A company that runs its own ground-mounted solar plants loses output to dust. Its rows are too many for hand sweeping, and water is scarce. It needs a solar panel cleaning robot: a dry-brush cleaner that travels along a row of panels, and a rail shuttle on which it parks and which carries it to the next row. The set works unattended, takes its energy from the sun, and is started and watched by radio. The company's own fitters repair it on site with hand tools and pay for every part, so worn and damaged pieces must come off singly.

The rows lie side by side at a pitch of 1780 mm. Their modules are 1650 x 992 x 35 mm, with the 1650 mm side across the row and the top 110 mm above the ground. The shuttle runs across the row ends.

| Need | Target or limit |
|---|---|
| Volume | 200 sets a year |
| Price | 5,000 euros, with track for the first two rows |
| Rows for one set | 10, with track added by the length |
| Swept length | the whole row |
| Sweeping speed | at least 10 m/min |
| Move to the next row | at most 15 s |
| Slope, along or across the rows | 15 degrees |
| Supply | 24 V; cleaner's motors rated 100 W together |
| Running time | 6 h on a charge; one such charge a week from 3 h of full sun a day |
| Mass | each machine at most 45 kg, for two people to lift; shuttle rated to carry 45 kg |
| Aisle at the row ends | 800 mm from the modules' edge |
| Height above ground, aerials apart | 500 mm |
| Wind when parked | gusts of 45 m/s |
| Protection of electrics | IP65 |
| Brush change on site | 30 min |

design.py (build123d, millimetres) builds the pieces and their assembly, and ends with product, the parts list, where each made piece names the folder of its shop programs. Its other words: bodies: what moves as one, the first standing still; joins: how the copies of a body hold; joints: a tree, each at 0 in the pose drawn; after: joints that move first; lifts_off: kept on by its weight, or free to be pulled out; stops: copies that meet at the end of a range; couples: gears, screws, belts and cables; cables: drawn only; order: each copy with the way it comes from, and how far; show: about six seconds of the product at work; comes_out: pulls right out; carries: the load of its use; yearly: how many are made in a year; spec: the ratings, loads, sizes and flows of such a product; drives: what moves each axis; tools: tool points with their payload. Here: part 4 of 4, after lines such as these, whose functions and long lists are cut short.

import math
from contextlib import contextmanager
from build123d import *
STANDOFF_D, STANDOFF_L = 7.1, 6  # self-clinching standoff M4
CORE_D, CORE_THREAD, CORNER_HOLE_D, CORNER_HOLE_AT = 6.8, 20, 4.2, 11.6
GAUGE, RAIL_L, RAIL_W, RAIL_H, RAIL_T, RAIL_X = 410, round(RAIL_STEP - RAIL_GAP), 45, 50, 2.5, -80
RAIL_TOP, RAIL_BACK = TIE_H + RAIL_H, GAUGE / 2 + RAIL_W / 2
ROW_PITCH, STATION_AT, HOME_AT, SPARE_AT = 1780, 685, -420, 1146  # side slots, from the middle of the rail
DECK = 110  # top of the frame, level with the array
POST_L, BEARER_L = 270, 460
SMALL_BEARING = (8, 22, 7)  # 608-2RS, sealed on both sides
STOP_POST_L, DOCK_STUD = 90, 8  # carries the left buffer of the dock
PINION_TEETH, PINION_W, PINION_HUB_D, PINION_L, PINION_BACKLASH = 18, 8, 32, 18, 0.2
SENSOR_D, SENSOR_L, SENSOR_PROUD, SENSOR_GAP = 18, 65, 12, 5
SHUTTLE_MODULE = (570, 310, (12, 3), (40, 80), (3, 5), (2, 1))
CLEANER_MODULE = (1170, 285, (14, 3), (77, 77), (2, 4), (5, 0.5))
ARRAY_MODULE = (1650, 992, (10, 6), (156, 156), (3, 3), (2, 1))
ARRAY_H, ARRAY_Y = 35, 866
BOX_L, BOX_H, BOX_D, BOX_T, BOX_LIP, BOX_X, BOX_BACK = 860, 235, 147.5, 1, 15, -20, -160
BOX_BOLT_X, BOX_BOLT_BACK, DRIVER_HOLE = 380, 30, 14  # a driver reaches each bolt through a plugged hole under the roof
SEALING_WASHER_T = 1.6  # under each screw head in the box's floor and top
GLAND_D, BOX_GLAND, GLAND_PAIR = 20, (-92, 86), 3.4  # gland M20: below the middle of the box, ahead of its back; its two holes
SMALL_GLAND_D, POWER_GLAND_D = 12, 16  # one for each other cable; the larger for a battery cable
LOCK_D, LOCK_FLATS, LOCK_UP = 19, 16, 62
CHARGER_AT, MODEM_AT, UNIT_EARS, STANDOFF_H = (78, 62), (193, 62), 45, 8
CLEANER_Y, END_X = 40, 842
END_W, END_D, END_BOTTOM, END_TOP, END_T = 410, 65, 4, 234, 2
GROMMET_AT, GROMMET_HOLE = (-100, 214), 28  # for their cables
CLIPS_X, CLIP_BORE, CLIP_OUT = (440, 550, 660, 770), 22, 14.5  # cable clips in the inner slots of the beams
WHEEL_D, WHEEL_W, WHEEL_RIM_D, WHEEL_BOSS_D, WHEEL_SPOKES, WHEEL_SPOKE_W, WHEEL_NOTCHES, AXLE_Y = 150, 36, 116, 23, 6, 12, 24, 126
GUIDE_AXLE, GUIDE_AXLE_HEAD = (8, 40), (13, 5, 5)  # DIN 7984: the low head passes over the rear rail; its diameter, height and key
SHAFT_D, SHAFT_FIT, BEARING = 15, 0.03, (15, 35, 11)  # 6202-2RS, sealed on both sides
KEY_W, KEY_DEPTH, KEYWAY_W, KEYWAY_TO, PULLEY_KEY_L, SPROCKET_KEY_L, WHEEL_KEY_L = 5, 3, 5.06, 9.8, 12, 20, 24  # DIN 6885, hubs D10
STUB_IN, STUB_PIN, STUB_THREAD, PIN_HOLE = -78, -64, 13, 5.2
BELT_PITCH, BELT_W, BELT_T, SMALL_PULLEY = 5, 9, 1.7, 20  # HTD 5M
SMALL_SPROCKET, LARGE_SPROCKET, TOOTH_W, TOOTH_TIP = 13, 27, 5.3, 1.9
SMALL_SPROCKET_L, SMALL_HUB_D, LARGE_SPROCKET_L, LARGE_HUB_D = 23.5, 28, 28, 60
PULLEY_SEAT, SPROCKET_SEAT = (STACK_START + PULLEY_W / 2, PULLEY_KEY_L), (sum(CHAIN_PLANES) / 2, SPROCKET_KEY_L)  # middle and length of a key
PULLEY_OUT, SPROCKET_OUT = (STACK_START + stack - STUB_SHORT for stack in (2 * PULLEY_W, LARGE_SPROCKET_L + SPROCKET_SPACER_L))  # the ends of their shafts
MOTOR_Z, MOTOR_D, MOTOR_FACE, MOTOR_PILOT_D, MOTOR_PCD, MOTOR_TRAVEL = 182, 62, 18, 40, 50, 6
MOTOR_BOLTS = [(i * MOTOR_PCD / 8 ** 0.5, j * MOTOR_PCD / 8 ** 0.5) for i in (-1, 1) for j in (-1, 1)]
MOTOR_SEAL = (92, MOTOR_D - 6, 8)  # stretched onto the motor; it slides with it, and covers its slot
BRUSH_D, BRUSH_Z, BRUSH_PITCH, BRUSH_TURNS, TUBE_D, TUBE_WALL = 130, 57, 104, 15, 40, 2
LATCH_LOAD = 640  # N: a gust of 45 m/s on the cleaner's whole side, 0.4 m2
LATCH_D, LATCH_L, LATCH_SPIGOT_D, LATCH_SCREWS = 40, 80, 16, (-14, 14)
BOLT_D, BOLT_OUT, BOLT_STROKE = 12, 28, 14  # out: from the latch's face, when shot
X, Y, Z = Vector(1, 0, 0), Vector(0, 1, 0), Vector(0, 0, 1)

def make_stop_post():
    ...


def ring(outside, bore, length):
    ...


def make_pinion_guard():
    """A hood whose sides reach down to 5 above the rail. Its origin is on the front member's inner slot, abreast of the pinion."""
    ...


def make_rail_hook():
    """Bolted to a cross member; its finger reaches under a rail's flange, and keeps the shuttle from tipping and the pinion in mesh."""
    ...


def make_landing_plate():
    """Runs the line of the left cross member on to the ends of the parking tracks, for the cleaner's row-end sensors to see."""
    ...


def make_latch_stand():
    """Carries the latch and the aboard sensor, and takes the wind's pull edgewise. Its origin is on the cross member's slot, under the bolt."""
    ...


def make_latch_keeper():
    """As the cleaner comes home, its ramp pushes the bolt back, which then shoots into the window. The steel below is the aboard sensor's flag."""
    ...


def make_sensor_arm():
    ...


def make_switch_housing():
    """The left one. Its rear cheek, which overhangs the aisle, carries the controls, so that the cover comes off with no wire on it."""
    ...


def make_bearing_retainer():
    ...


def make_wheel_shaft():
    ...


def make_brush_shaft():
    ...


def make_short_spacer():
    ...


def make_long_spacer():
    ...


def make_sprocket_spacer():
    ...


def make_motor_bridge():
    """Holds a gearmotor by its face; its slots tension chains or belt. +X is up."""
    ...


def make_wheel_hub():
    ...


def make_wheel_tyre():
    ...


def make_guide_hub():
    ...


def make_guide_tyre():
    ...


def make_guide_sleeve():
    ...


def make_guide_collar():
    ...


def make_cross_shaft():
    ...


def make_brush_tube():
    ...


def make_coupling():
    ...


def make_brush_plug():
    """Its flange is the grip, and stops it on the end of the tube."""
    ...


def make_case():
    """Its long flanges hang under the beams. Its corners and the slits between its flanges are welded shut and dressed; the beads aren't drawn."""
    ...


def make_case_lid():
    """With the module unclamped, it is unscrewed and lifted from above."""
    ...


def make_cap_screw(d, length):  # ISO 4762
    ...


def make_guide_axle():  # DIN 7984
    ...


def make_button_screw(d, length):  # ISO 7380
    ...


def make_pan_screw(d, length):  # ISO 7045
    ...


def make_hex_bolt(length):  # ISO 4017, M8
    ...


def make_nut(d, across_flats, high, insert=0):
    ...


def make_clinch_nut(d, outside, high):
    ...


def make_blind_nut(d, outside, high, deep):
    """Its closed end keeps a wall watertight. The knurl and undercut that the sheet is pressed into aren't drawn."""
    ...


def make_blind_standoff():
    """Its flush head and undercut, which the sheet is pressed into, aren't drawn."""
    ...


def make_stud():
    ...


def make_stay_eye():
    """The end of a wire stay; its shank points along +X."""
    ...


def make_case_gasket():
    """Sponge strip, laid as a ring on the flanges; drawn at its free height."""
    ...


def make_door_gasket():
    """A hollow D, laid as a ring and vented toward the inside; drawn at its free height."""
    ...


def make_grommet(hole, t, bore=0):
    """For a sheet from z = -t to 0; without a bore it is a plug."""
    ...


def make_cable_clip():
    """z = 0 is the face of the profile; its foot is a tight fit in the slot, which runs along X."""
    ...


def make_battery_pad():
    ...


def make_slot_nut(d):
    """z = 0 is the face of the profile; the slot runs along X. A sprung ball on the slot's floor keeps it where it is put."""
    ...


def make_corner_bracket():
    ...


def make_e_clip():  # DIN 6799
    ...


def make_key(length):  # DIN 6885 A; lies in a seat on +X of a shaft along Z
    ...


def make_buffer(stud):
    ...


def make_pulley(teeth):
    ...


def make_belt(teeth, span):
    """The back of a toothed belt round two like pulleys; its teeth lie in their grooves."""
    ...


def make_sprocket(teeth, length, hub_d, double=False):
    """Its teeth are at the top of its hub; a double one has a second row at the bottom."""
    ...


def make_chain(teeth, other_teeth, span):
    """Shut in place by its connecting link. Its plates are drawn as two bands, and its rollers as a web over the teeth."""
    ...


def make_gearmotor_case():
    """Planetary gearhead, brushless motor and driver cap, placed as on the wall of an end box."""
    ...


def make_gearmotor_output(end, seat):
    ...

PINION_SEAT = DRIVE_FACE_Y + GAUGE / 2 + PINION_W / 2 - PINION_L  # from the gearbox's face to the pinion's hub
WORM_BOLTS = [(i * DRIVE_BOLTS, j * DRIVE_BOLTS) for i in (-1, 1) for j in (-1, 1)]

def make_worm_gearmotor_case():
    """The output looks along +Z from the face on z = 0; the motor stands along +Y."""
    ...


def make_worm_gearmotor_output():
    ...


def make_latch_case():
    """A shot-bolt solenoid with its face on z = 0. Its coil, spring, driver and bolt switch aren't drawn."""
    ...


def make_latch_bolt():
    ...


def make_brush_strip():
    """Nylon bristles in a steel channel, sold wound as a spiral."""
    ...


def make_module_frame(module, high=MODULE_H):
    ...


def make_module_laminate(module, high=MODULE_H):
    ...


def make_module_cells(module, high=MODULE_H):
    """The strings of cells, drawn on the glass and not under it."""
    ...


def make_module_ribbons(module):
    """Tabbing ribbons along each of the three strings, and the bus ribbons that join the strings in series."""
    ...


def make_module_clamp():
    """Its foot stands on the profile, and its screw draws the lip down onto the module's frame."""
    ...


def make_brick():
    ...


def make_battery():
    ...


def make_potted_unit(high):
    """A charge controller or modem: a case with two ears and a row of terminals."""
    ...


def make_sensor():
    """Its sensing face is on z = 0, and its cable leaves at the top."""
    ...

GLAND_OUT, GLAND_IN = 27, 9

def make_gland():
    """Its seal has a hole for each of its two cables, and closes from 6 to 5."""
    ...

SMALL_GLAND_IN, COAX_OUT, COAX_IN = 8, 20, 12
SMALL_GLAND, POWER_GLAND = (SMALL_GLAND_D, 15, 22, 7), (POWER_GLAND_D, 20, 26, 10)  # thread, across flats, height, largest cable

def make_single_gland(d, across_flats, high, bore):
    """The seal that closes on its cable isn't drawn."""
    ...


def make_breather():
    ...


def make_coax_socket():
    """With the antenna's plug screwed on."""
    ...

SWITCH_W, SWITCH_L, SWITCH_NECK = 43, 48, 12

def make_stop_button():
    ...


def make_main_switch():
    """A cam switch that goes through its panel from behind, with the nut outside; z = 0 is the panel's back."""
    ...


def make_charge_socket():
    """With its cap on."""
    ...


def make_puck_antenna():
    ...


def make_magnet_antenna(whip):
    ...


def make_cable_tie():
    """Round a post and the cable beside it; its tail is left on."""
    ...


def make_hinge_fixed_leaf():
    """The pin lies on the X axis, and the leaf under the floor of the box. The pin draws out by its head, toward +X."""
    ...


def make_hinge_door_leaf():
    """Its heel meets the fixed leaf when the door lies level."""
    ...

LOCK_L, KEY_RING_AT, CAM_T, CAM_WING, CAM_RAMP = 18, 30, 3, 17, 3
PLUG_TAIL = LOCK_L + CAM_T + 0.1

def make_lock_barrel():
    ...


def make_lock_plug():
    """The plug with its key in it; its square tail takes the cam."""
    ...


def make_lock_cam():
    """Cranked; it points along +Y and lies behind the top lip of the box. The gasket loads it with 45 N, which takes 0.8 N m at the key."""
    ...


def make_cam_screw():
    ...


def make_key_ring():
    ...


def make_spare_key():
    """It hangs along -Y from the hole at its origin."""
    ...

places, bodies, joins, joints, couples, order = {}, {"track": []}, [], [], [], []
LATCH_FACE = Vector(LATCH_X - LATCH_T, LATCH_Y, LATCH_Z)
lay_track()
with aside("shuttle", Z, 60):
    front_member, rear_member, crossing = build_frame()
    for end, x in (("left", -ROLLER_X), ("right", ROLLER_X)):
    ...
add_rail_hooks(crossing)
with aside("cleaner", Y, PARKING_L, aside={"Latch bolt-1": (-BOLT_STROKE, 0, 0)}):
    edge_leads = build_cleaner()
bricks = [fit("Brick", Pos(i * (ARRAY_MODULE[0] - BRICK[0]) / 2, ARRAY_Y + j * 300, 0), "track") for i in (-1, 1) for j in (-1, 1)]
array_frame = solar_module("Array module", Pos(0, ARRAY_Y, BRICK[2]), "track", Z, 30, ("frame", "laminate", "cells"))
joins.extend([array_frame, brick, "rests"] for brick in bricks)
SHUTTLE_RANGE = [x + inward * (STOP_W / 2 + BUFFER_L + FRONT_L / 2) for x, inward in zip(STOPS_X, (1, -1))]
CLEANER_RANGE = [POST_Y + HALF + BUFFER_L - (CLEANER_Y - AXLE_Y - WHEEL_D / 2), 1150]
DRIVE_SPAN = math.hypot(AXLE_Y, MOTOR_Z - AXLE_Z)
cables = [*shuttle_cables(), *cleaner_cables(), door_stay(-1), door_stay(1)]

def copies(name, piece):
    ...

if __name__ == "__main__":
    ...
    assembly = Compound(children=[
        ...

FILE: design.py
        *copies("Bearing retainer", make_bearing_retainer()),  # Bearing retainer
        *copies("Wheel shaft", make_wheel_shaft()),  # Wheel shaft
        *copies("Brush shaft", make_brush_shaft()),  # Brush shaft
        *copies("Short spacer", make_short_spacer()),  # Short spacer
        *copies("Long spacer", make_long_spacer()),  # Long spacer
        *copies("Motor bridge", make_motor_bridge()),  # Motor bridge
        *copies("Wheel hub", make_wheel_hub()),  # Wheel hub
        *copies("Wheel tyre", make_wheel_tyre()),  # Wheel tyre
        *copies("Guide hub", make_guide_hub()),  # Guide hub
        *copies("Guide tyre", make_guide_tyre()),  # Guide tyre
        *copies("Guide sleeve", make_guide_sleeve()),  # Guide sleeve
        *copies("Guide collar", make_guide_collar()),  # Guide collar
        *copies("Cross shaft", make_cross_shaft()),  # Cross shaft
        *copies("Brush tube", make_brush_tube()),  # Brush tube
        *copies("Coupling", make_coupling()),  # Coupling
        *copies("Brush plug", make_brush_plug()),  # Brush plug
        *copies("Case", make_case()),  # Case
        *copies("Case lid", make_case_lid()),  # Case lid
        *copies("Stop post", make_stop_post()),  # Stop post
        *copies("Rail hook", make_rail_hook()),  # Rail hook
        *copies("Landing plate", make_landing_plate()),  # Landing plate
        *copies("Pinion guard", make_pinion_guard()),  # Pinion guard
        *copies("Sensor arm", make_sensor_arm()),  # Sensor arm
        *copies("Switch housing", make_switch_housing()),  # Switch housing
        *copies("Sprocket spacer", make_sprocket_spacer()),  # Sprocket spacer
        *copies("Latch stand", make_latch_stand()),  # Latch stand
        *copies("Latch keeper", make_latch_keeper()),  # Latch keeper
        *copies("Latch case", make_latch_case()),  # Latch case
        *copies("Latch bolt", make_latch_bolt()),  # Latch bolt
        *copies("Corner bracket", make_corner_bracket()),  # Corner bracket
        *copies("Module clamp", make_module_clamp()),  # Module clamp
        *copies("Cable tie", make_cable_tie()),  # Cable tie
        *copies("Cable clip", make_cable_clip()),  # Cable clip
        *copies("Grommet", make_grommet(GROMMET_HOLE, END_T, CLIP_BORE)),  # Grommet
        *copies("Box plug", make_grommet(DRIVER_HOLE, BOX_T)),  # Box plug
        *copies("Motor seal", ring(*MOTOR_SEAL)),  # Motor seal
        *copies("Slot nut M6", make_slot_nut(6)),  # Slot nut M6
        *copies("Slot nut M8", make_slot_nut(8)),  # Slot nut M8
        *copies("End washer", ring(18, 6.4, 1.6)),  # End washer
        *copies("Sealing washer", ring(14, 6.2, SEALING_WASHER_T)),  # Sealing washer
        *copies("Blind nut M3", make_blind_nut(3, 6.4, 8.7, 5.3)),  # Blind nut M3
        *copies("Blind nut M4", make_blind_nut(4, 8, 10.3, 6.8)),  # Blind nut M4
        *copies("Blind nut M5", make_blind_nut(5, 8.8, 10.3, 6.8)),  # Blind nut M5
        *copies("Blind standoff M3", make_blind_standoff()),  # Blind standoff M3
        *copies("Stay eye", make_stay_eye()),  # Stay eye
        *copies("Door gasket", make_door_gasket()),  # Door gasket
        *copies("Case gasket", make_case_gasket()),  # Case gasket
        *copies("Battery pad", make_battery_pad()),  # Battery pad
        *copies("Pulley key", make_key(PULLEY_KEY_L)),  # Pulley key
        *copies("Sprocket key", make_key(SPROCKET_KEY_L)),  # Sprocket key
        *copies("Wheel key", make_key(WHEEL_KEY_L)),  # Wheel key
        *copies("Buffer", make_buffer(12)),  # Buffer
        *copies("Dock buffer", make_buffer(DOCK_STUD)),  # Dock buffer
        *copies("Small pulley", make_pulley(SMALL_PULLEY)),  # Small pulley
        *copies("Small sprocket", make_sprocket(SMALL_SPROCKET, SMALL_SPROCKET_L, SMALL_HUB_D, double=True)),  # Small sprocket
        *copies("Large sprocket", make_sprocket(LARGE_SPROCKET, LARGE_SPROCKET_L, LARGE_HUB_D)),  # Large sprocket
        *copies("Drive chain", make_chain(SMALL_SPROCKET, LARGE_SPROCKET, DRIVE_SPAN)),  # Drive chain
        *copies("Brush belt", make_belt(SMALL_PULLEY, MOTOR_Z - BRUSH_Z)),  # Brush belt
        *copies("Wheel chain", make_chain(LARGE_SPROCKET, LARGE_SPROCKET, 2 * AXLE_Y)),  # Wheel chain
        *copies("Travel motor case", make_gearmotor_case()),  # Travel motor case
        *copies("Travel motor output", make_gearmotor_output(SPROCKET_OUT, SPROCKET_SEAT)),  # Travel motor output
        *copies("Brush motor case", make_gearmotor_case()),  # Brush motor case
        *copies("Brush motor output", make_gearmotor_output(PULLEY_OUT, PULLEY_SEAT)),  # Brush motor output
        *copies("Worm gearmotor case", make_worm_gearmotor_case()),  # Worm gearmotor case
        *copies("Worm gearmotor output", make_worm_gearmotor_output()),  # Worm gearmotor output
        *copies("Brush strip", make_brush_strip()),  # Brush strip
        *copies("Shuttle module frame", make_module_frame(SHUTTLE_MODULE)),  # Shuttle module frame
        *copies("Shuttle module laminate", make_module_laminate(SHUTTLE_MODULE)),  # Shuttle module laminate
        *copies("Shuttle module cells", make_module_cells(SHUTTLE_MODULE)),  # Shuttle module cells
        *copies("Shuttle module ribbons", make_module_ribbons(SHUTTLE_MODULE)),  # Shuttle module ribbons
        *copies("Cleaner module frame", make_module_frame(CLEANER_MODULE)),  # Cleaner module frame
        *copies("Cleaner module laminate", make_module_laminate(CLEANER_MODULE)),  # Cleaner module laminate
        *copies("Cleaner module cells", make_module_cells(CLEANER_MODULE)),  # Cleaner module cells
        *copies("Cleaner module ribbons", make_module_ribbons(CLEANER_MODULE)),  # Cleaner module ribbons
        *copies("Array module frame", make_module_frame(ARRAY_MODULE, ARRAY_H)),  # Array module frame
        *copies("Array module laminate", make_module_laminate(ARRAY_MODULE, ARRAY_H)),  # Array module laminate
        *copies("Array module cells", make_module_cells(ARRAY_MODULE, ARRAY_H)),  # Array module cells
        *copies("Brick", make_brick()),  # Brick
        *copies("Battery", make_battery()),  # Battery
        *copies("Charge controller", make_potted_unit(22)),  # Charge controller
        *copies("Modem", make_potted_unit(26)),  # Modem
        *copies("Inductive sensor", make_sensor()),  # Inductive sensor
        *copies("Optical sensor", make_sensor()),  # Optical sensor
        *copies("Sensor nut", make_nut(SENSOR_D, 24, 4)),  # Sensor nut
        *copies("Gland", make_gland()),  # Gland
        *copies("Gland nut", make_nut(GLAND_D, 26, 6)),  # Gland nut
        *copies("Small gland", make_single_gland(*SMALL_GLAND)),  # Small gland
        *copies("Small gland nut", make_nut(SMALL_GLAND_D, 17, 5)),  # Small gland nut
        *copies("Power gland", make_single_gland(*POWER_GLAND)),  # Power gland
        *copies("Power gland nut", make_nut(POWER_GLAND_D, 22, 5)),  # Power gland nut
        *copies("Breather", make_breather()),  # Breather
        *copies("Coax socket", make_coax_socket()),  # Coax socket
        *copies("Coax nut", make_nut(6.35, 9, 2)),  # Coax nut
        *copies("Main switch", make_main_switch()),  # Main switch
        *copies("Charge socket", make_charge_socket()),  # Charge socket
        *copies("Stop button", make_stop_button()),  # Stop button
        *copies("Button nut", make_nut(22, 27, 6)),  # Button nut
        *copies("Puck antenna", make_puck_antenna()),  # Puck antenna
        *copies("Whip antenna", make_magnet_antenna(175)),  # Whip antenna
        *copies("Stub antenna", make_magnet_antenna(36)),  # Stub antenna
        *copies("Hinge fixed leaf", make_hinge_fixed_leaf()),  # Hinge fixed leaf
        *copies("Hinge door leaf", make_hinge_door_leaf()),  # Hinge door leaf
        *copies("Lock barrel", make_lock_barrel()),  # Lock barrel
        *copies("Lock plug", make_lock_plug()),  # Lock plug
        *copies("Lock cam", make_lock_cam()),  # Lock cam
        *copies("Cam screw", make_cam_screw()),  # Cam screw
        *copies("Lock nut", make_nut(LOCK_D, 22, 4)),  # Lock nut
        *copies("Key ring", make_key_ring()),  # Key ring
        *copies("Spare key", make_spare_key()),  # Spare key
        *copies("Cap screw M5x35", make_cap_screw(5, 35)),  # Cap screw M5x35
        *copies("Cap screw M5x45", make_cap_screw(5, 45)),  # Cap screw M5x45
        *copies("Cap screw M5x50", make_cap_screw(5, 50)),  # Cap screw M5x50
        *copies("Cap screw M6x10", make_cap_screw(6, 10)),  # Cap screw M6x10
        *copies("Cap screw M6x12", make_cap_screw(6, 12)),  # Cap screw M6x12
        *copies("Cap screw M6x25", make_cap_screw(6, 25)),  # Cap screw M6x25
        *copies("Cap screw M8x40", make_guide_axle()),  # Cap screw M8x40
        *copies("Cap screw M8x80", make_cap_screw(8, 80)),  # Cap screw M8x80
        *copies("Button screw M5x8", make_button_screw(5, 8)),  # Button screw M5x8
        *copies("Button screw M5x12", make_button_screw(5, 12)),  # Button screw M5x12
        *copies("Button screw M6x8", make_button_screw(6, 8)),  # Button screw M6x8
        *copies("Button screw M6x12", make_button_screw(6, 12)),  # Button screw M6x12
        *copies("Button screw M8x20", make_button_screw(8, 20)),  # Button screw M8x20
        *copies("Pan screw M3x6", make_pan_screw(3, 6)),  # Pan screw M3x6
        *copies("Pan screw M4x6", make_pan_screw(4, 6)),  # Pan screw M4x6
        *copies("Pan screw M4x8", make_pan_screw(4, 8)),  # Pan screw M4x8
        *copies("Hex bolt M8x20", make_hex_bolt(20)),  # Hex bolt M8x20
        *copies("Stud M4x10", make_stud()),  # Stud M4x10
        *copies("Standoff M4", ring(STANDOFF_D, 4, STANDOFF_L)),  # Standoff M4
        *copies("Lock nut M4", make_nut(4, 7, 3.2, 1.8)),  # Lock nut M4
        *copies("Lock nut M5", make_nut(5, 8, 4.7, 1.5)),  # Lock nut M5
        *copies("Lock nut M6", make_nut(6, 10, 5.2, 1.8)),  # Lock nut M6
        *copies("Lock nut M8", make_nut(8, 13, 6.8, 2.4)),  # Lock nut M8
        *copies("Antenna nut", make_nut(12, 18, 6)),  # Antenna nut
        *copies("Washer M6", ring(12, 6.4, 1.6)),  # Washer M6
        *copies("Clinch nut M4", make_clinch_nut(4, 7.9, 2)),  # Clinch nut M4
        *copies("Clinch nut M5", make_clinch_nut(5, 8.7, 2)),  # Clinch nut M5
        *copies("Clinch nut M6", make_clinch_nut(6, 11, 4)),  # Clinch nut M6
        *copies("E-clip", make_e_clip()),  # E-clip
        *copies("Bearing 6202 inner ring", ring(21.4, BEARING[0], BEARING[2])),  # Bearing 6202 inner ring
        *copies("Bearing 6202 outer ring", ring(BEARING[1], 22, BEARING[2])),  # Bearing 6202 outer ring
        *copies("Bearing 608 inner ring", ring(12.5, SMALL_BEARING[0], SMALL_BEARING[2])),  # Bearing 608 inner ring
        *copies("Bearing 608 outer ring", ring(SMALL_BEARING[1], 13.1, SMALL_BEARING[2])),  # Bearing 608 outer ring
    ])


def made(folder, material, finish, **more):
    return {"folder": folder, "material": material, "finish": finish, **more}


def bought(name, material, finish, grams, **more):
    return {"bought": name, "material": material, "finish": finish, "grams": grams, **more}


def thread(d, pitch, z0, z1, male=False):
    return {"male": male, "d": d, "pitch": pitch, "from": (0, 0, z0), "to": (0, 0, z1)}


def tapped(d, mouth, way, depth):
    return {"male": False, "d": d, "pitch": {4: 0.7, 5: 0.8, 6: 1, 8: 1.25}[d], "from": mouth, "to": tuple(Vector(mouth) + way * depth)}


SHUTTLE_MOTOR = "brushless motor 24 V 100 W, 3000 rpm, with self-locking worm gear 60:1, driver and encoder, IP65"
TRAVEL_MOTOR = "brushless motor 24 V 40 W, 3000 rpm, with planetary gear 60:1, spring-applied brake, driver and encoder, IP65"
BRUSH_MOTOR = "brushless motor 24 V 60 W, 3000 rpm, with planetary gear 10:1 and driver, IP65"
DOCK_LATCH = "shot-bolt solenoid 24 V 24 W, sprung out, bolt 12, stroke 14, 1.5 kN across, with driver and bolt switch, IP65"
SHUTTLE_MODULE_TYPE = "solar module 18 V 20 W, 570 x 310 x 25"
CLEANER_MODULE_TYPE = "solar module 21 V 45 W, 1170 x 285 x 25, with bypass diodes across the last two cells of each string"
ARRAY_MODULE_TYPE = "solar module of the array, 1650 x 992 x 35"

product = {
    "name": "Solar panel cleaning robot with row shuttle",
    "yearly": 200,
    "pieces": {
        "Rail": made("rail", "galvanised steel DX51D", "zinc steel"),
        "Tie": made("tie", "galvanised steel DX51D", "zinc steel"),
        "Rail cleat": made("rail_cleat", "galvanised steel DX51D", "zinc steel"),
        "Station plate": made("station_plate", "steel DC01", "#4a4a46 paint"),
        "Home plate": made("home_plate", "steel DC01", "#4a4a46 paint"),
        "End stop": made("end_stop", "mild steel S235", "zinc steel"),
        "Front member": made("front_member", "aluminium 6063-T6", "aluminium"),
        "Rear member": made("rear_member", "aluminium 6063-T6", "aluminium"),
        "Parking track": made("parking_track", "aluminium 6063-T6", "aluminium"),
        "Cross member": made("cross_member", "aluminium 6063-T6", "aluminium"),
        "Post": made("post", "aluminium 6063-T6", "aluminium", threads=[tapped(8, (0, 0, POST_L), -Z, CORE_THREAD)]),
        "Bearer": made("bearer", "aluminium 6063-T6", "aluminium"),
        "Top tie": made("top_tie", "aluminium 6063-T6", "aluminium"),
        "Beam": made("beam", "aluminium 6063-T6", "aluminium", threads=[tapped(8, (0, 0, 0), Z, CORE_THREAD), tapped(8, (0, 0, 2 * END_X), -Z, CORE_THREAD)]),
        "Grooved roller": made("grooved_roller", "PA6", "#d9cfa4 plastic"),
        "Plain roller": made("plain_roller", "PA6", "#d9cfa4 plastic"),
        "Roller spacer": made("roller_spacer", "stainless steel 303", "stainless steel"),
        "Roller sleeve": made("roller_sleeve", "stainless steel 303", "stainless steel"),
        "Roller angle": made("roller_angle", "aluminium 6063-T6", "aluminium"),
        "Collar": made("collar", "stainless steel 303", "stainless steel"),
        "Pinion": made("pinion", "steel C45", "zinc steel"),
        "Drive bracket": made("drive_bracket", "mild steel S235", "zinc steel"),
        "Sensor bracket": made("sensor_bracket", "stainless steel 304", "stainless steel"),
        "Control box": made("control_box", "steel DC01", "white paint"),
        "Box left end": made("box_left_end", "steel DC01", "white paint"),
        "Box right end": made("box_right_end", "steel DC01", "white paint"),
        "Door": made("door", "steel DC01", "white paint"),
        "Door stiffener": made("door_stiffener", "steel DC01", "white paint"),
        "Roof": made("roof", "steel DC01", "white paint"),
        "Roof prop": made("roof_prop", "steel DC01", "white paint"),
        "Battery strap": made("battery_strap", "aluminium 5052-H32", "aluminium"),
        "Control board": made("control_board", "FR4", "green plastic"),
        "End housing": made("end_housing", "steel DC01", "white paint"),
        "End cover": made("end_cover", "steel DC01", "white paint"),
        "Bearing cup": made("bearing_cup", "aluminium 6061-T6", "aluminium"),
        "Bearing retainer": made("bearing_retainer", "stainless steel 304", "stainless steel"),
        "Wheel shaft": made("wheel_shaft", "stainless steel 303", "stainless steel"),
        "Brush shaft": made("brush_shaft", "stainless steel 303", "stainless steel"),
        "Short spacer": made("short_spacer", "stainless steel 303", "stainless steel"),
        "Long spacer": made("long_spacer", "stainless steel 303", "stainless steel"),
        "Motor bridge": made("motor_bridge", "galvanised steel DX51D", "zinc steel"),
        "Wheel hub": made("wheel_hub", "PA6-GF30", "#d8d3c5 plastic"),
        "Wheel tyre": made("wheel_tyre", "rubber EPDM", "black rubber"),
        "Guide hub": made("guide_hub", "PA6-GF30", "#d8d3c5 plastic"),
        "Guide tyre": made("guide_tyre", "rubber EPDM", "#4b453f rubber"),
        "Guide sleeve": made("guide_sleeve", "stainless steel 303", "stainless steel"),
        "Guide collar": made("guide_collar", "stainless steel 303", "stainless steel"),
        "Cross shaft": made("cross_shaft", "stainless steel 304", "stainless steel"),
        "Brush tube": made("brush_tube", "aluminium 6063-T6", "aluminium"),
        "Coupling": made("coupling", "aluminium 6061-T6", "aluminium"),
        "Brush plug": made("brush_plug", "aluminium 6061-T6", "aluminium"),
        "Case": made("case", "aluminium 5052-H32", "aluminium"),
        "Case lid": made("case_lid", "aluminium 5052-H32", "aluminium"),
        "Stop post": made("stop_post", "aluminium 6063-T6", "aluminium"),
        "Rail hook": made("rail_hook", "mild steel S235", "zinc steel"),
        "Landing plate": made("landing_plate", "galvanised steel DX51D", "zinc steel"),
        "Pinion guard": made("pinion_guard", "galvanised steel DX51D", "zinc steel"),
        "Sensor arm": made("sensor_arm", "stainless steel 304", "stainless steel"),
        "Switch housing": made("switch_housing", "steel DC01", "white paint"),
        "Sprocket spacer": made("sprocket_spacer", "stainless steel 303", "stainless steel"),
        "Latch stand": made("latch_stand", "galvanised steel DX51D", "zinc steel"),
        "Latch keeper": made("latch_keeper", "galvanised steel DX51D", "zinc steel"),
        "Latch case": bought(DOCK_LATCH, "steel", "zinc steel", 520, threads=[tapped(5, (x, 0, 0), -Z, 12) for x in LATCH_SCREWS]),
        "Latch bolt": bought(DOCK_LATCH, "stainless steel 420", "stainless steel", 90),
        "Corner bracket": bought("die-cast corner bracket 35 x 35 x 28 for profile 30", "aluminium A380", "aluminium", 22),
        "Module clamp": bought("end clamp for solar module frames of 25 mm", "aluminium 6063-T6", "aluminium", 12),
        "Cable tie": bought("cable tie 200 x 4.8", "PA6", "white plastic", 1, flexible=True),
        "Cable clip": bought("cable clip 22 mm for slot 8", "PA6", "black plastic", 2.5),
        "Grommet": bought("grommet, bore 22, for a hole of 28 in sheet of 2", "rubber EPDM", "black rubber", 2),
        "Box plug": bought("blind grommet for a hole of 14 in sheet of 1, IP67", "rubber EPDM", "black rubber", 1),
        "Motor seal": bought("EPDM sponge pipe collar 92 x 56 x 8", "foam", "black rubber", 4),
        "Slot nut M6": bought("slide nut M6 for slot 8, with spring ball", "steel", "zinc steel", 9, threads=[tapped(6, (0, 0, -0.7), -Z, 7.3)]),
        "Slot nut M8": bought("slide nut M8 for slot 8, with spring ball", "steel", "zinc steel", 8, threads=[tapped(8, (0, 0, -0.7), -Z, 7.3)]),
        "End washer": bought("washer DIN 9021 M6", "stainless steel 304", "stainless steel", 3),
        "Sealing washer": bought("bonded sealing washer M6 with EPDM lip", "stainless steel 304", "stainless steel", 1.5),
        "Blind nut M3": bought("blind self-clinching nut M3", "steel", "zinc steel", 2, threads=[thread(3, 0.5, -0.9, 5.3)]),
        "Blind nut M4": bought("blind self-clinching nut M4", "steel", "zinc steel", 3, threads=[thread(4, 0.7, -0.9, 6.8)]),
        "Blind nut M5": bought("blind self-clinching nut M5", "steel", "zinc steel", 4, threads=[thread(5, 0.8, -0.9, 6.8)]),
        "Blind standoff M3": bought("blind self-clinching standoff M3x8", "steel", "zinc steel", 0.6, threads=[thread(3, 0.5, STANDOFF_H, STANDOFF_H - 5.5)]),
        "Stay eye": bought("swaged eye M4 for wire rope 1.5", "stainless steel 304", "stainless steel", 0.7),
        "Door gasket": bought("self-adhesive hollow D gasket strip 8 x 7.5, soft EPDM sponge, 40 N/m at 2 mm of squeeze", "foam", "black rubber", 20),
        "Case gasket": bought("self-adhesive soft EPDM sponge gasket strip 8 x 6.4", "foam", "black rubber", 13),
        "Battery pad": bought("self-adhesive EPDM sponge pad 80 x 15 x 3", "foam", "black rubber", 0.6),
        "Pulley key": bought("parallel key DIN 6885 A 5x5x12", "steel C45", "steel", 2),
        "Sprocket key": bought("parallel key DIN 6885 A 5x5x20", "steel C45", "steel", 3.5),
        "Wheel key": bought("parallel key DIN 6885 A 5x5x24", "steel C45", "steel", 4),
        "Buffer": bought("buffer 25 x 20 with M6 steel stud", "rubber NR", "black rubber", 20, threads=[thread(6, 1, 0, -12, True)]),
        "Dock buffer": bought("buffer 25 x 20 with M6x8 steel stud", "rubber NR", "black rubber", 19, threads=[thread(6, 1, 0, -DOCK_STUD, True)]),
        "Small pulley": bought("timing pulley HTD 20-5M-09, bore 15, keyway", "aluminium 6061-T6", "aluminium", 25),
        "Small sprocket": bought("double sprocket for two single chains 06B-1, 13 teeth, 23.5 long, bore 15, keyway", "steel C45", "zinc steel", 120),
        "Large sprocket": bought("sprocket 06B-1, 27 teeth, hub 60, 28 long, bore 15, keyway", "steel C45", "zinc steel", 670),
        "Drive chain": bought("roller chain 06B-1, 55 links with cranked connecting link, nickel plated", "steel", "steel", 206),
        "Brush belt": bought("timing belt HTD 350-5M-09", "rubber CR", "black rubber", 13),
        "Wheel chain": bought("roller chain 06B-1, 80 links with connecting link, nickel plated", "steel", "steel", 300),
        "Travel motor case": bought(TRAVEL_MOTOR, "steel", "black paint", 1450, threads=[tapped(5, (*p, MOTOR_FACE), -Z, 12) for p in MOTOR_BOLTS]),
        "Travel motor output": bought(TRAVEL_MOTOR, "steel", "steel", 100, threads=[tapped(6, (0, 0, SPROCKET_OUT), -Z, STUB_THREAD)]),
        "Brush motor case": bought(BRUSH_MOTOR, "steel", "black paint", 1350, threads=[tapped(5, (*p, MOTOR_FACE), -Z, 12) for p in MOTOR_BOLTS]),
        "Brush motor output": bought(BRUSH_MOTOR, "steel", "steel", 100, threads=[tapped(6, (0, 0, PULLEY_OUT), -Z, STUB_THREAD)]),
        "Worm gearmotor case": bought(SHUTTLE_MOTOR, "aluminium A380", "dark grey paint", 2400, threads=[tapped(6, (*p, 0), -Z, 12) for p in WORM_BOLTS]),
        "Worm gearmotor output": bought(SHUTTLE_MOTOR, "steel", "steel", 110, threads=[tapped(6, (0, 0, PINION_SEAT + PINION_L - 0.5), -Z, STUB_THREAD)]),

        "Brush strip": bought("spiral strip brush 130 x 40, pitch 104, double row of nylon bristles", "nylon bristles", "#e9dfc0 plastic", 1100),
        "Shuttle module frame": bought(SHUTTLE_MODULE_TYPE, "aluminium 6063-T6", "aluminium", 400),
        "Shuttle module laminate": bought(SHUTTLE_MODULE_TYPE, "glass", "white plastic", 1500),
        "Shuttle module cells": bought(SHUTTLE_MODULE_TYPE, "silicon", "#121318 plastic", 50),
        "Shuttle module ribbons": bought(SHUTTLE_MODULE_TYPE, "copper", "#8c9096 paint", 10),
        "Cleaner module frame": bought(CLEANER_MODULE_TYPE, "aluminium 6063-T6", "aluminium", 650),
        "Cleaner module laminate": bought(CLEANER_MODULE_TYPE, "glass", "white plastic", 2700),
        "Cleaner module cells": bought(CLEANER_MODULE_TYPE, "silicon", "#121318 plastic", 110),
        "Cleaner module ribbons": bought(CLEANER_MODULE_TYPE, "copper", "#8c9096 paint", 20),
        "Array module frame": bought(ARRAY_MODULE_TYPE, "aluminium 6063-T6", "aluminium", 2600, prop=True),
        "Array module laminate": bought(ARRAY_MODULE_TYPE, "glass", "white plastic", 14700, prop=True),
        "Array module cells": bought(ARRAY_MODULE_TYPE, "silicon", "#232a45 plastic", 700, prop=True),
        "Brick": bought("brick 240 x 115 x 75", "clay", "#b9785a paint", 3500, prop=True),
        "Battery": bought("lithium iron phosphate battery pack 25.6 V 15 Ah with BMS protection, fuse, thermistor and keyed XT60 socket", "PVC", "#2458a6 plastic", 3100),
        "Charge controller": bought("boost MPPT solar charge controller 24 V 15 A, potted", "aluminium 6063-T6", "aluminium", 160),
        "Modem": bought("4G and remote-control modem with Bluetooth, 24 V 2 W", "steel", "black paint", 130),
        "Inductive sensor": bought("inductive proximity sensor M18x1, 8 mm, 24 V, NPN", "brass C360", "chrome", 60, threads=[thread(SENSOR_D, 1, 8, SENSOR_L - 12, True)]),
        "Optical sensor": bought("optical sensor M18x1 with background suppression, settable from 50 to 200 mm, 24 V, NPN", "brass C360", "chrome", 55, threads=[thread(SENSOR_D, 1, 8, SENSOR_L - 12, True)]),
        "Sensor nut": bought("thin nut M18x1", "brass C360", "chrome", 8, threads=[thread(SENSOR_D, 1, 0, 4)]),
        "Gland": bought("cable gland M20x1.5 with two-hole seal 2 x 6 and O-ring, IP68", "PA6", "#e4e6e6 plastic", 10, threads=[thread(GLAND_D, 1.5, 0, -GLAND_IN, True)]),
        "Gland nut": bought("gland nut M20x1.5", "PA6", "#e4e6e6 plastic", 2, threads=[thread(GLAND_D, 1.5, 0, 6)]),
        "Small gland": bought("cable gland M12x1.5 for 3.5 to 7 mm, with O-ring, IP68", "PA6", "#e4e6e6 plastic", 4, threads=[thread(SMALL_GLAND_D, 1.5, 0, -SMALL_GLAND_IN, True)]),
        "Small gland nut": bought("gland nut M12x1.5", "PA6", "#e4e6e6 plastic", 1, threads=[thread(SMALL_GLAND_D, 1.5, 0, 5)]),
        "Power gland": bought("cable gland M16x1.5 for 5 to 10 mm, with O-ring, IP68", "PA6", "#e4e6e6 plastic", 7, threads=[thread(POWER_GLAND_D, 1.5, 0, -SMALL_GLAND_IN, True)]),
        "Power gland nut": bought("gland nut M16x1.5", "PA6", "#e4e6e6 plastic", 1.5, threads=[thread(POWER_GLAND_D, 1.5, 0, 5)]),
        "Breather": bought("membrane breather M12x1.5 with O-ring, IP68", "PA6", "#e4e6e6 plastic", 3, threads=[thread(SMALL_GLAND_D, 1.5, 0, -SMALL_GLAND_IN, True)]),
        "Coax socket": bought("SMA bulkhead connector with O-ring, IP67", "brass C360", "chrome", 7, threads=[thread(6.35, 0.706, 0, -COAX_IN, True)]),
        "Coax nut": bought("thin nut 1/4-36", "brass C360", "chrome", 0.5, threads=[thread(6.35, 0.706, 0, 2)]),
        "Main switch": bought("rotary cam main switch 22 mm, four-pole with two early-make poles, 24 V 20 A, terminals for 2 x 2.5 mm2, IP65", "PA6", "black plastic", 110,
                              threads=[thread(22, 1.5, 0, SWITCH_NECK, True)]),
        "Charge socket": bought("keyed charge socket 22 mm with screw cap and 5 A fuse, 30 V, IP67", "PA6", "black plastic", 25, threads=[thread(22, 1.5, 0, -14, True)]),
        "Stop button": bought("emergency stop switch 22 mm, latching, normally closed, 24 V 3 A, IP65", "PA6", "red plastic", 45, threads=[thread(22, 1.5, 0, -14, True)]),
        "Button nut": bought("ring nut M22x1.5", "PA6", "black plastic", 3, threads=[thread(22, 1.5, 0, 6)]),
        "Puck antenna": bought("puck antenna 2.4 GHz for Bluetooth, M12 stud, with gasket", "ASA", "black plastic", 60, threads=[thread(12, 1, 0, -12, True)]),
        "Whip antenna": bought("magnet-mount whip antenna 700 to 2700 MHz, for 4G and 868 MHz", "steel", "black plastic", 40),
        "Stub antenna": bought("magnet-mount stub antenna, multiband", "steel", "black plastic", 30),
        "Hinge fixed leaf": bought("cabinet hinge 50 mm with 90 degree stop and draw-out pin", "steel DC01", "zinc steel", 14),
        "Hinge door leaf": bought("cabinet hinge 50 mm with 90 degree stop and draw-out pin", "steel DC01", "zinc steel", 12),
        "Lock barrel": bought("cam lock 19 x 16 mm, quarter turn, IP65, with sealing ring and key", "zinc", "chrome", 35, threads=[thread(LOCK_D, 1, 0, -LOCK_L, True)]),
        "Lock plug": bought("cam lock 19 x 16 mm, quarter turn, IP65, with sealing ring and key", "zinc", "chrome", 25, threads=[tapped(4, (0, 0, -PLUG_TAIL), Z, 8)]),
        "Lock cam": bought("cranked cam 46 x 20 x 3 with long lead-in wings and square hole 8", "steel DC01", "zinc steel", 36),
        "Cam screw": bought("washer-head screw M4x7", "steel", "zinc steel", 2, threads=[thread(4, 0.7, 0, -7, True)]),
        "Lock nut": bought("thin nut M19x1", "steel", "zinc steel", 5, threads=[thread(LOCK_D, 1, 0, 4)]),
        "Key ring": bought("split key ring 22 mm", "spring steel", "chrome", 1),
        "Spare key": bought("key for the cam lock", "brass C260", "chrome", 8),
        "Cap screw M5x35": {"bought": "ISO4762 M5x35", "finish": "stainless steel"},
        "Cap screw M5x45": {"bought": "ISO4762 M5x45", "finish": "stainless steel"},
        "Cap screw M5x50": {"bought": "ISO4762 M5x50", "finish": "stainless steel"},
        "Cap screw M6x10": {"bought": "ISO4762 M6x10", "finish": "stainless steel"},
        "Cap screw M6x12": {"bought": "ISO4762 M6x12", "finish": "stainless steel"},
        "Cap screw M6x25": {"bought": "ISO4762 M6x25", "finish": "stainless steel"},
        "Cap screw M8x40": bought("low-head socket cap screw DIN 7984 M8x40", "stainless steel 304", "stainless steel", 17, threads=[thread(GUIDE_AXLE[0], 1.25, 0, -GUIDE_AXLE[1], True)]),
        "Cap screw M8x80": {"bought": "ISO4762 M8x80", "finish": "stainless steel"},
        "Button screw M5x8": {"bought": "ISO7380 M5x8", "finish": "stainless steel"},
        "Button screw M5x12": {"bought": "ISO7380 M5x12", "finish": "stainless steel"},
        "Button screw M6x8": {"bought": "ISO7380 M6x8", "finish": "stainless steel"},
        "Button screw M6x12": {"bought": "ISO7380 M6x12", "finish": "stainless steel"},
        "Button screw M8x20": {"bought": "ISO7380 M8x20", "finish": "stainless steel"},
        "Pan screw M3x6": {"bought": "ISO7045 M3x6"},
        "Pan screw M4x6": {"bought": "ISO7045 M4x6"},
        "Pan screw M4x8": {"bought": "ISO7045 M4x8"},
        "Hex bolt M8x20": {"bought": "ISO4017 M8x20"},
        "Stud M4x10": {"bought": "STUD M4x10"},
        "Standoff M4": {"bought": "STANDOFF M4x6"},
        "Lock nut M4": {"bought": "ISO10511 M4"},
        "Lock nut M5": {"bought": "ISO7040 M5"},
        "Lock nut M6": {"bought": "ISO7040 M6"},
        "Lock nut M8": {"bought": "ISO7040 M8"},
        "Antenna nut": {"bought": "ISO4035 M12x1"},
        "Washer M6": {"bought": "ISO7089 M6"},
        "Clinch nut M4": {"bought": "CLINCH M4"},
        "Clinch nut M5": {"bought": "CLINCH M5"},
        "Clinch nut M6": {"bought": "CLINCH M6"},
        "E-clip": {"bought": "DIN6799 12", "finish": "stainless steel"},
        "Bearing 6202 inner ring": {"bought": "BEARING 6202"},
        "Bearing 6202 outer ring": {"bought": "BEARING 6202"},
        "Bearing 608 inner ring": {"bought": "BEARING 608"},
        "Bearing 608 outer ring": {"bought": "BEARING 608"},
    },
    "bodies": bodies,
    "joins": joins,
    "joints": [
        # Both slides are wheels; hooks keep the shuttle down, and its weight the cleaner; these end with the track and the array drawn
        {"name": "shuttle", "type": "slide", "on": "track", "moves": "shuttle", "at": (0, -GAUGE / 2, RAIL_TOP), "axis": (1, 0, 0), "range": SHUTTLE_RANGE},
        {"name": "cleaner", "type": "slide", "on": "shuttle", "moves": "cleaner", "at": (0, CLEANER_Y, DECK), "axis": (0, 1, 0), "range": CLEANER_RANGE, "lifts_off": True, "comes_out": True,
         "after": {"latch": BOLT_STROKE}},
        {"name": "latch", "type": "slide", "on": "shuttle", "moves": "latch", "at": tuple(LATCH_FACE), "axis": (-1, 0, 0), "range": [0, BOLT_STROKE]},
        *joints,
    ],
    "stops": [
        {"joint": "shuttle", "at": SHUTTLE_RANGE[0], "between": ["Front member-1", "Buffer-1"]},
        {"joint": "shuttle", "at": SHUTTLE_RANGE[1], "between": ["Front member-1", "Buffer-2"]},
        {"joint": "cleaner", "at": CLEANER_RANGE[0], "between": ["Wheel tyre-1", "Dock buffer-2"]},
        {"joint": "cleaner", "at": CLEANER_RANGE[0], "between": ["Wheel tyre-3", "Dock buffer-1"]},
        # The two wire stays carry the open door, just before the hinges' own stops meet
        {"joint": "door", "at": 90, "between": ["Hinge door leaf-1", "Hinge fixed leaf-1"]},
    ],
    "couples": couples,
    "drives": [
        {"joint": "shuttle", "by": ["Worm gearmotor case-1", "Worm gearmotor output-1"], "rated": 265, "peak": 450, "speed": 188, "brake": True},
        # 0.127 N m x 60 x 0.73 x 2.08 x 0.95 on wheels of 150 mm: 11.3 m/min
        {"joint": "cleaner", "by": ["Travel motor case-1", "Travel motor output-1"], "rated": 145, "peak": 290, "speed": 189, "brake": True},
        # 0.19 N m x 10 x 0.9 x 0.95: 300 rpm
        {"joint": "brush", "by": ["Brush motor case-1", "Brush motor output-1"], "rated": 1.6, "peak": 3.2, "speed": 1800},
        # The coil's pull beyond its spring's, at the start and at the end of the stroke; the cleaner first runs against its buffers, which frees the bolt
        {"joint": "latch", "by": ["Latch case-1", "Latch bolt-1"], "rated": 8, "peak": 20, "speed": 140},
    ],
    "tools": [{"on": "Brush tube-1", "at": (0, CLEANER_Y, DECK + BRUSH_Z), "payload_kg": 0}],
    # The shuttle is rated for a cleaner of 45 kg.
    "carries": [{"on": ["Parking track-1", "Parking track-2"], "newtons": 450}],
    "cables": cables,
    "order": order,
    "show": [
        {"move": {"latch": BOLT_STROKE}, "seconds": 0.2},
        {"move": {"cleaner": 1100, "brush": 2520}, "seconds": 2.2, "steady": True},
        {"move": {"cleaner": 0, "brush": 0}, "seconds": 2.2, "steady": True},
        {"move": {"latch": 0}, "seconds": 0.2},
        {"move": {"shuttle": -ROW_PITCH}, "seconds": 2},
    ],
    "spec": {"grams": 87000, "volts": 24, "watts": 100, "ip": 65, "run_hours": 6,
             "loads": [{"on": "Latch stand-1", "newtons": LATCH_LOAD, "way": (0, 1, 0), "at": tuple(LATCH_FACE)}]},
}
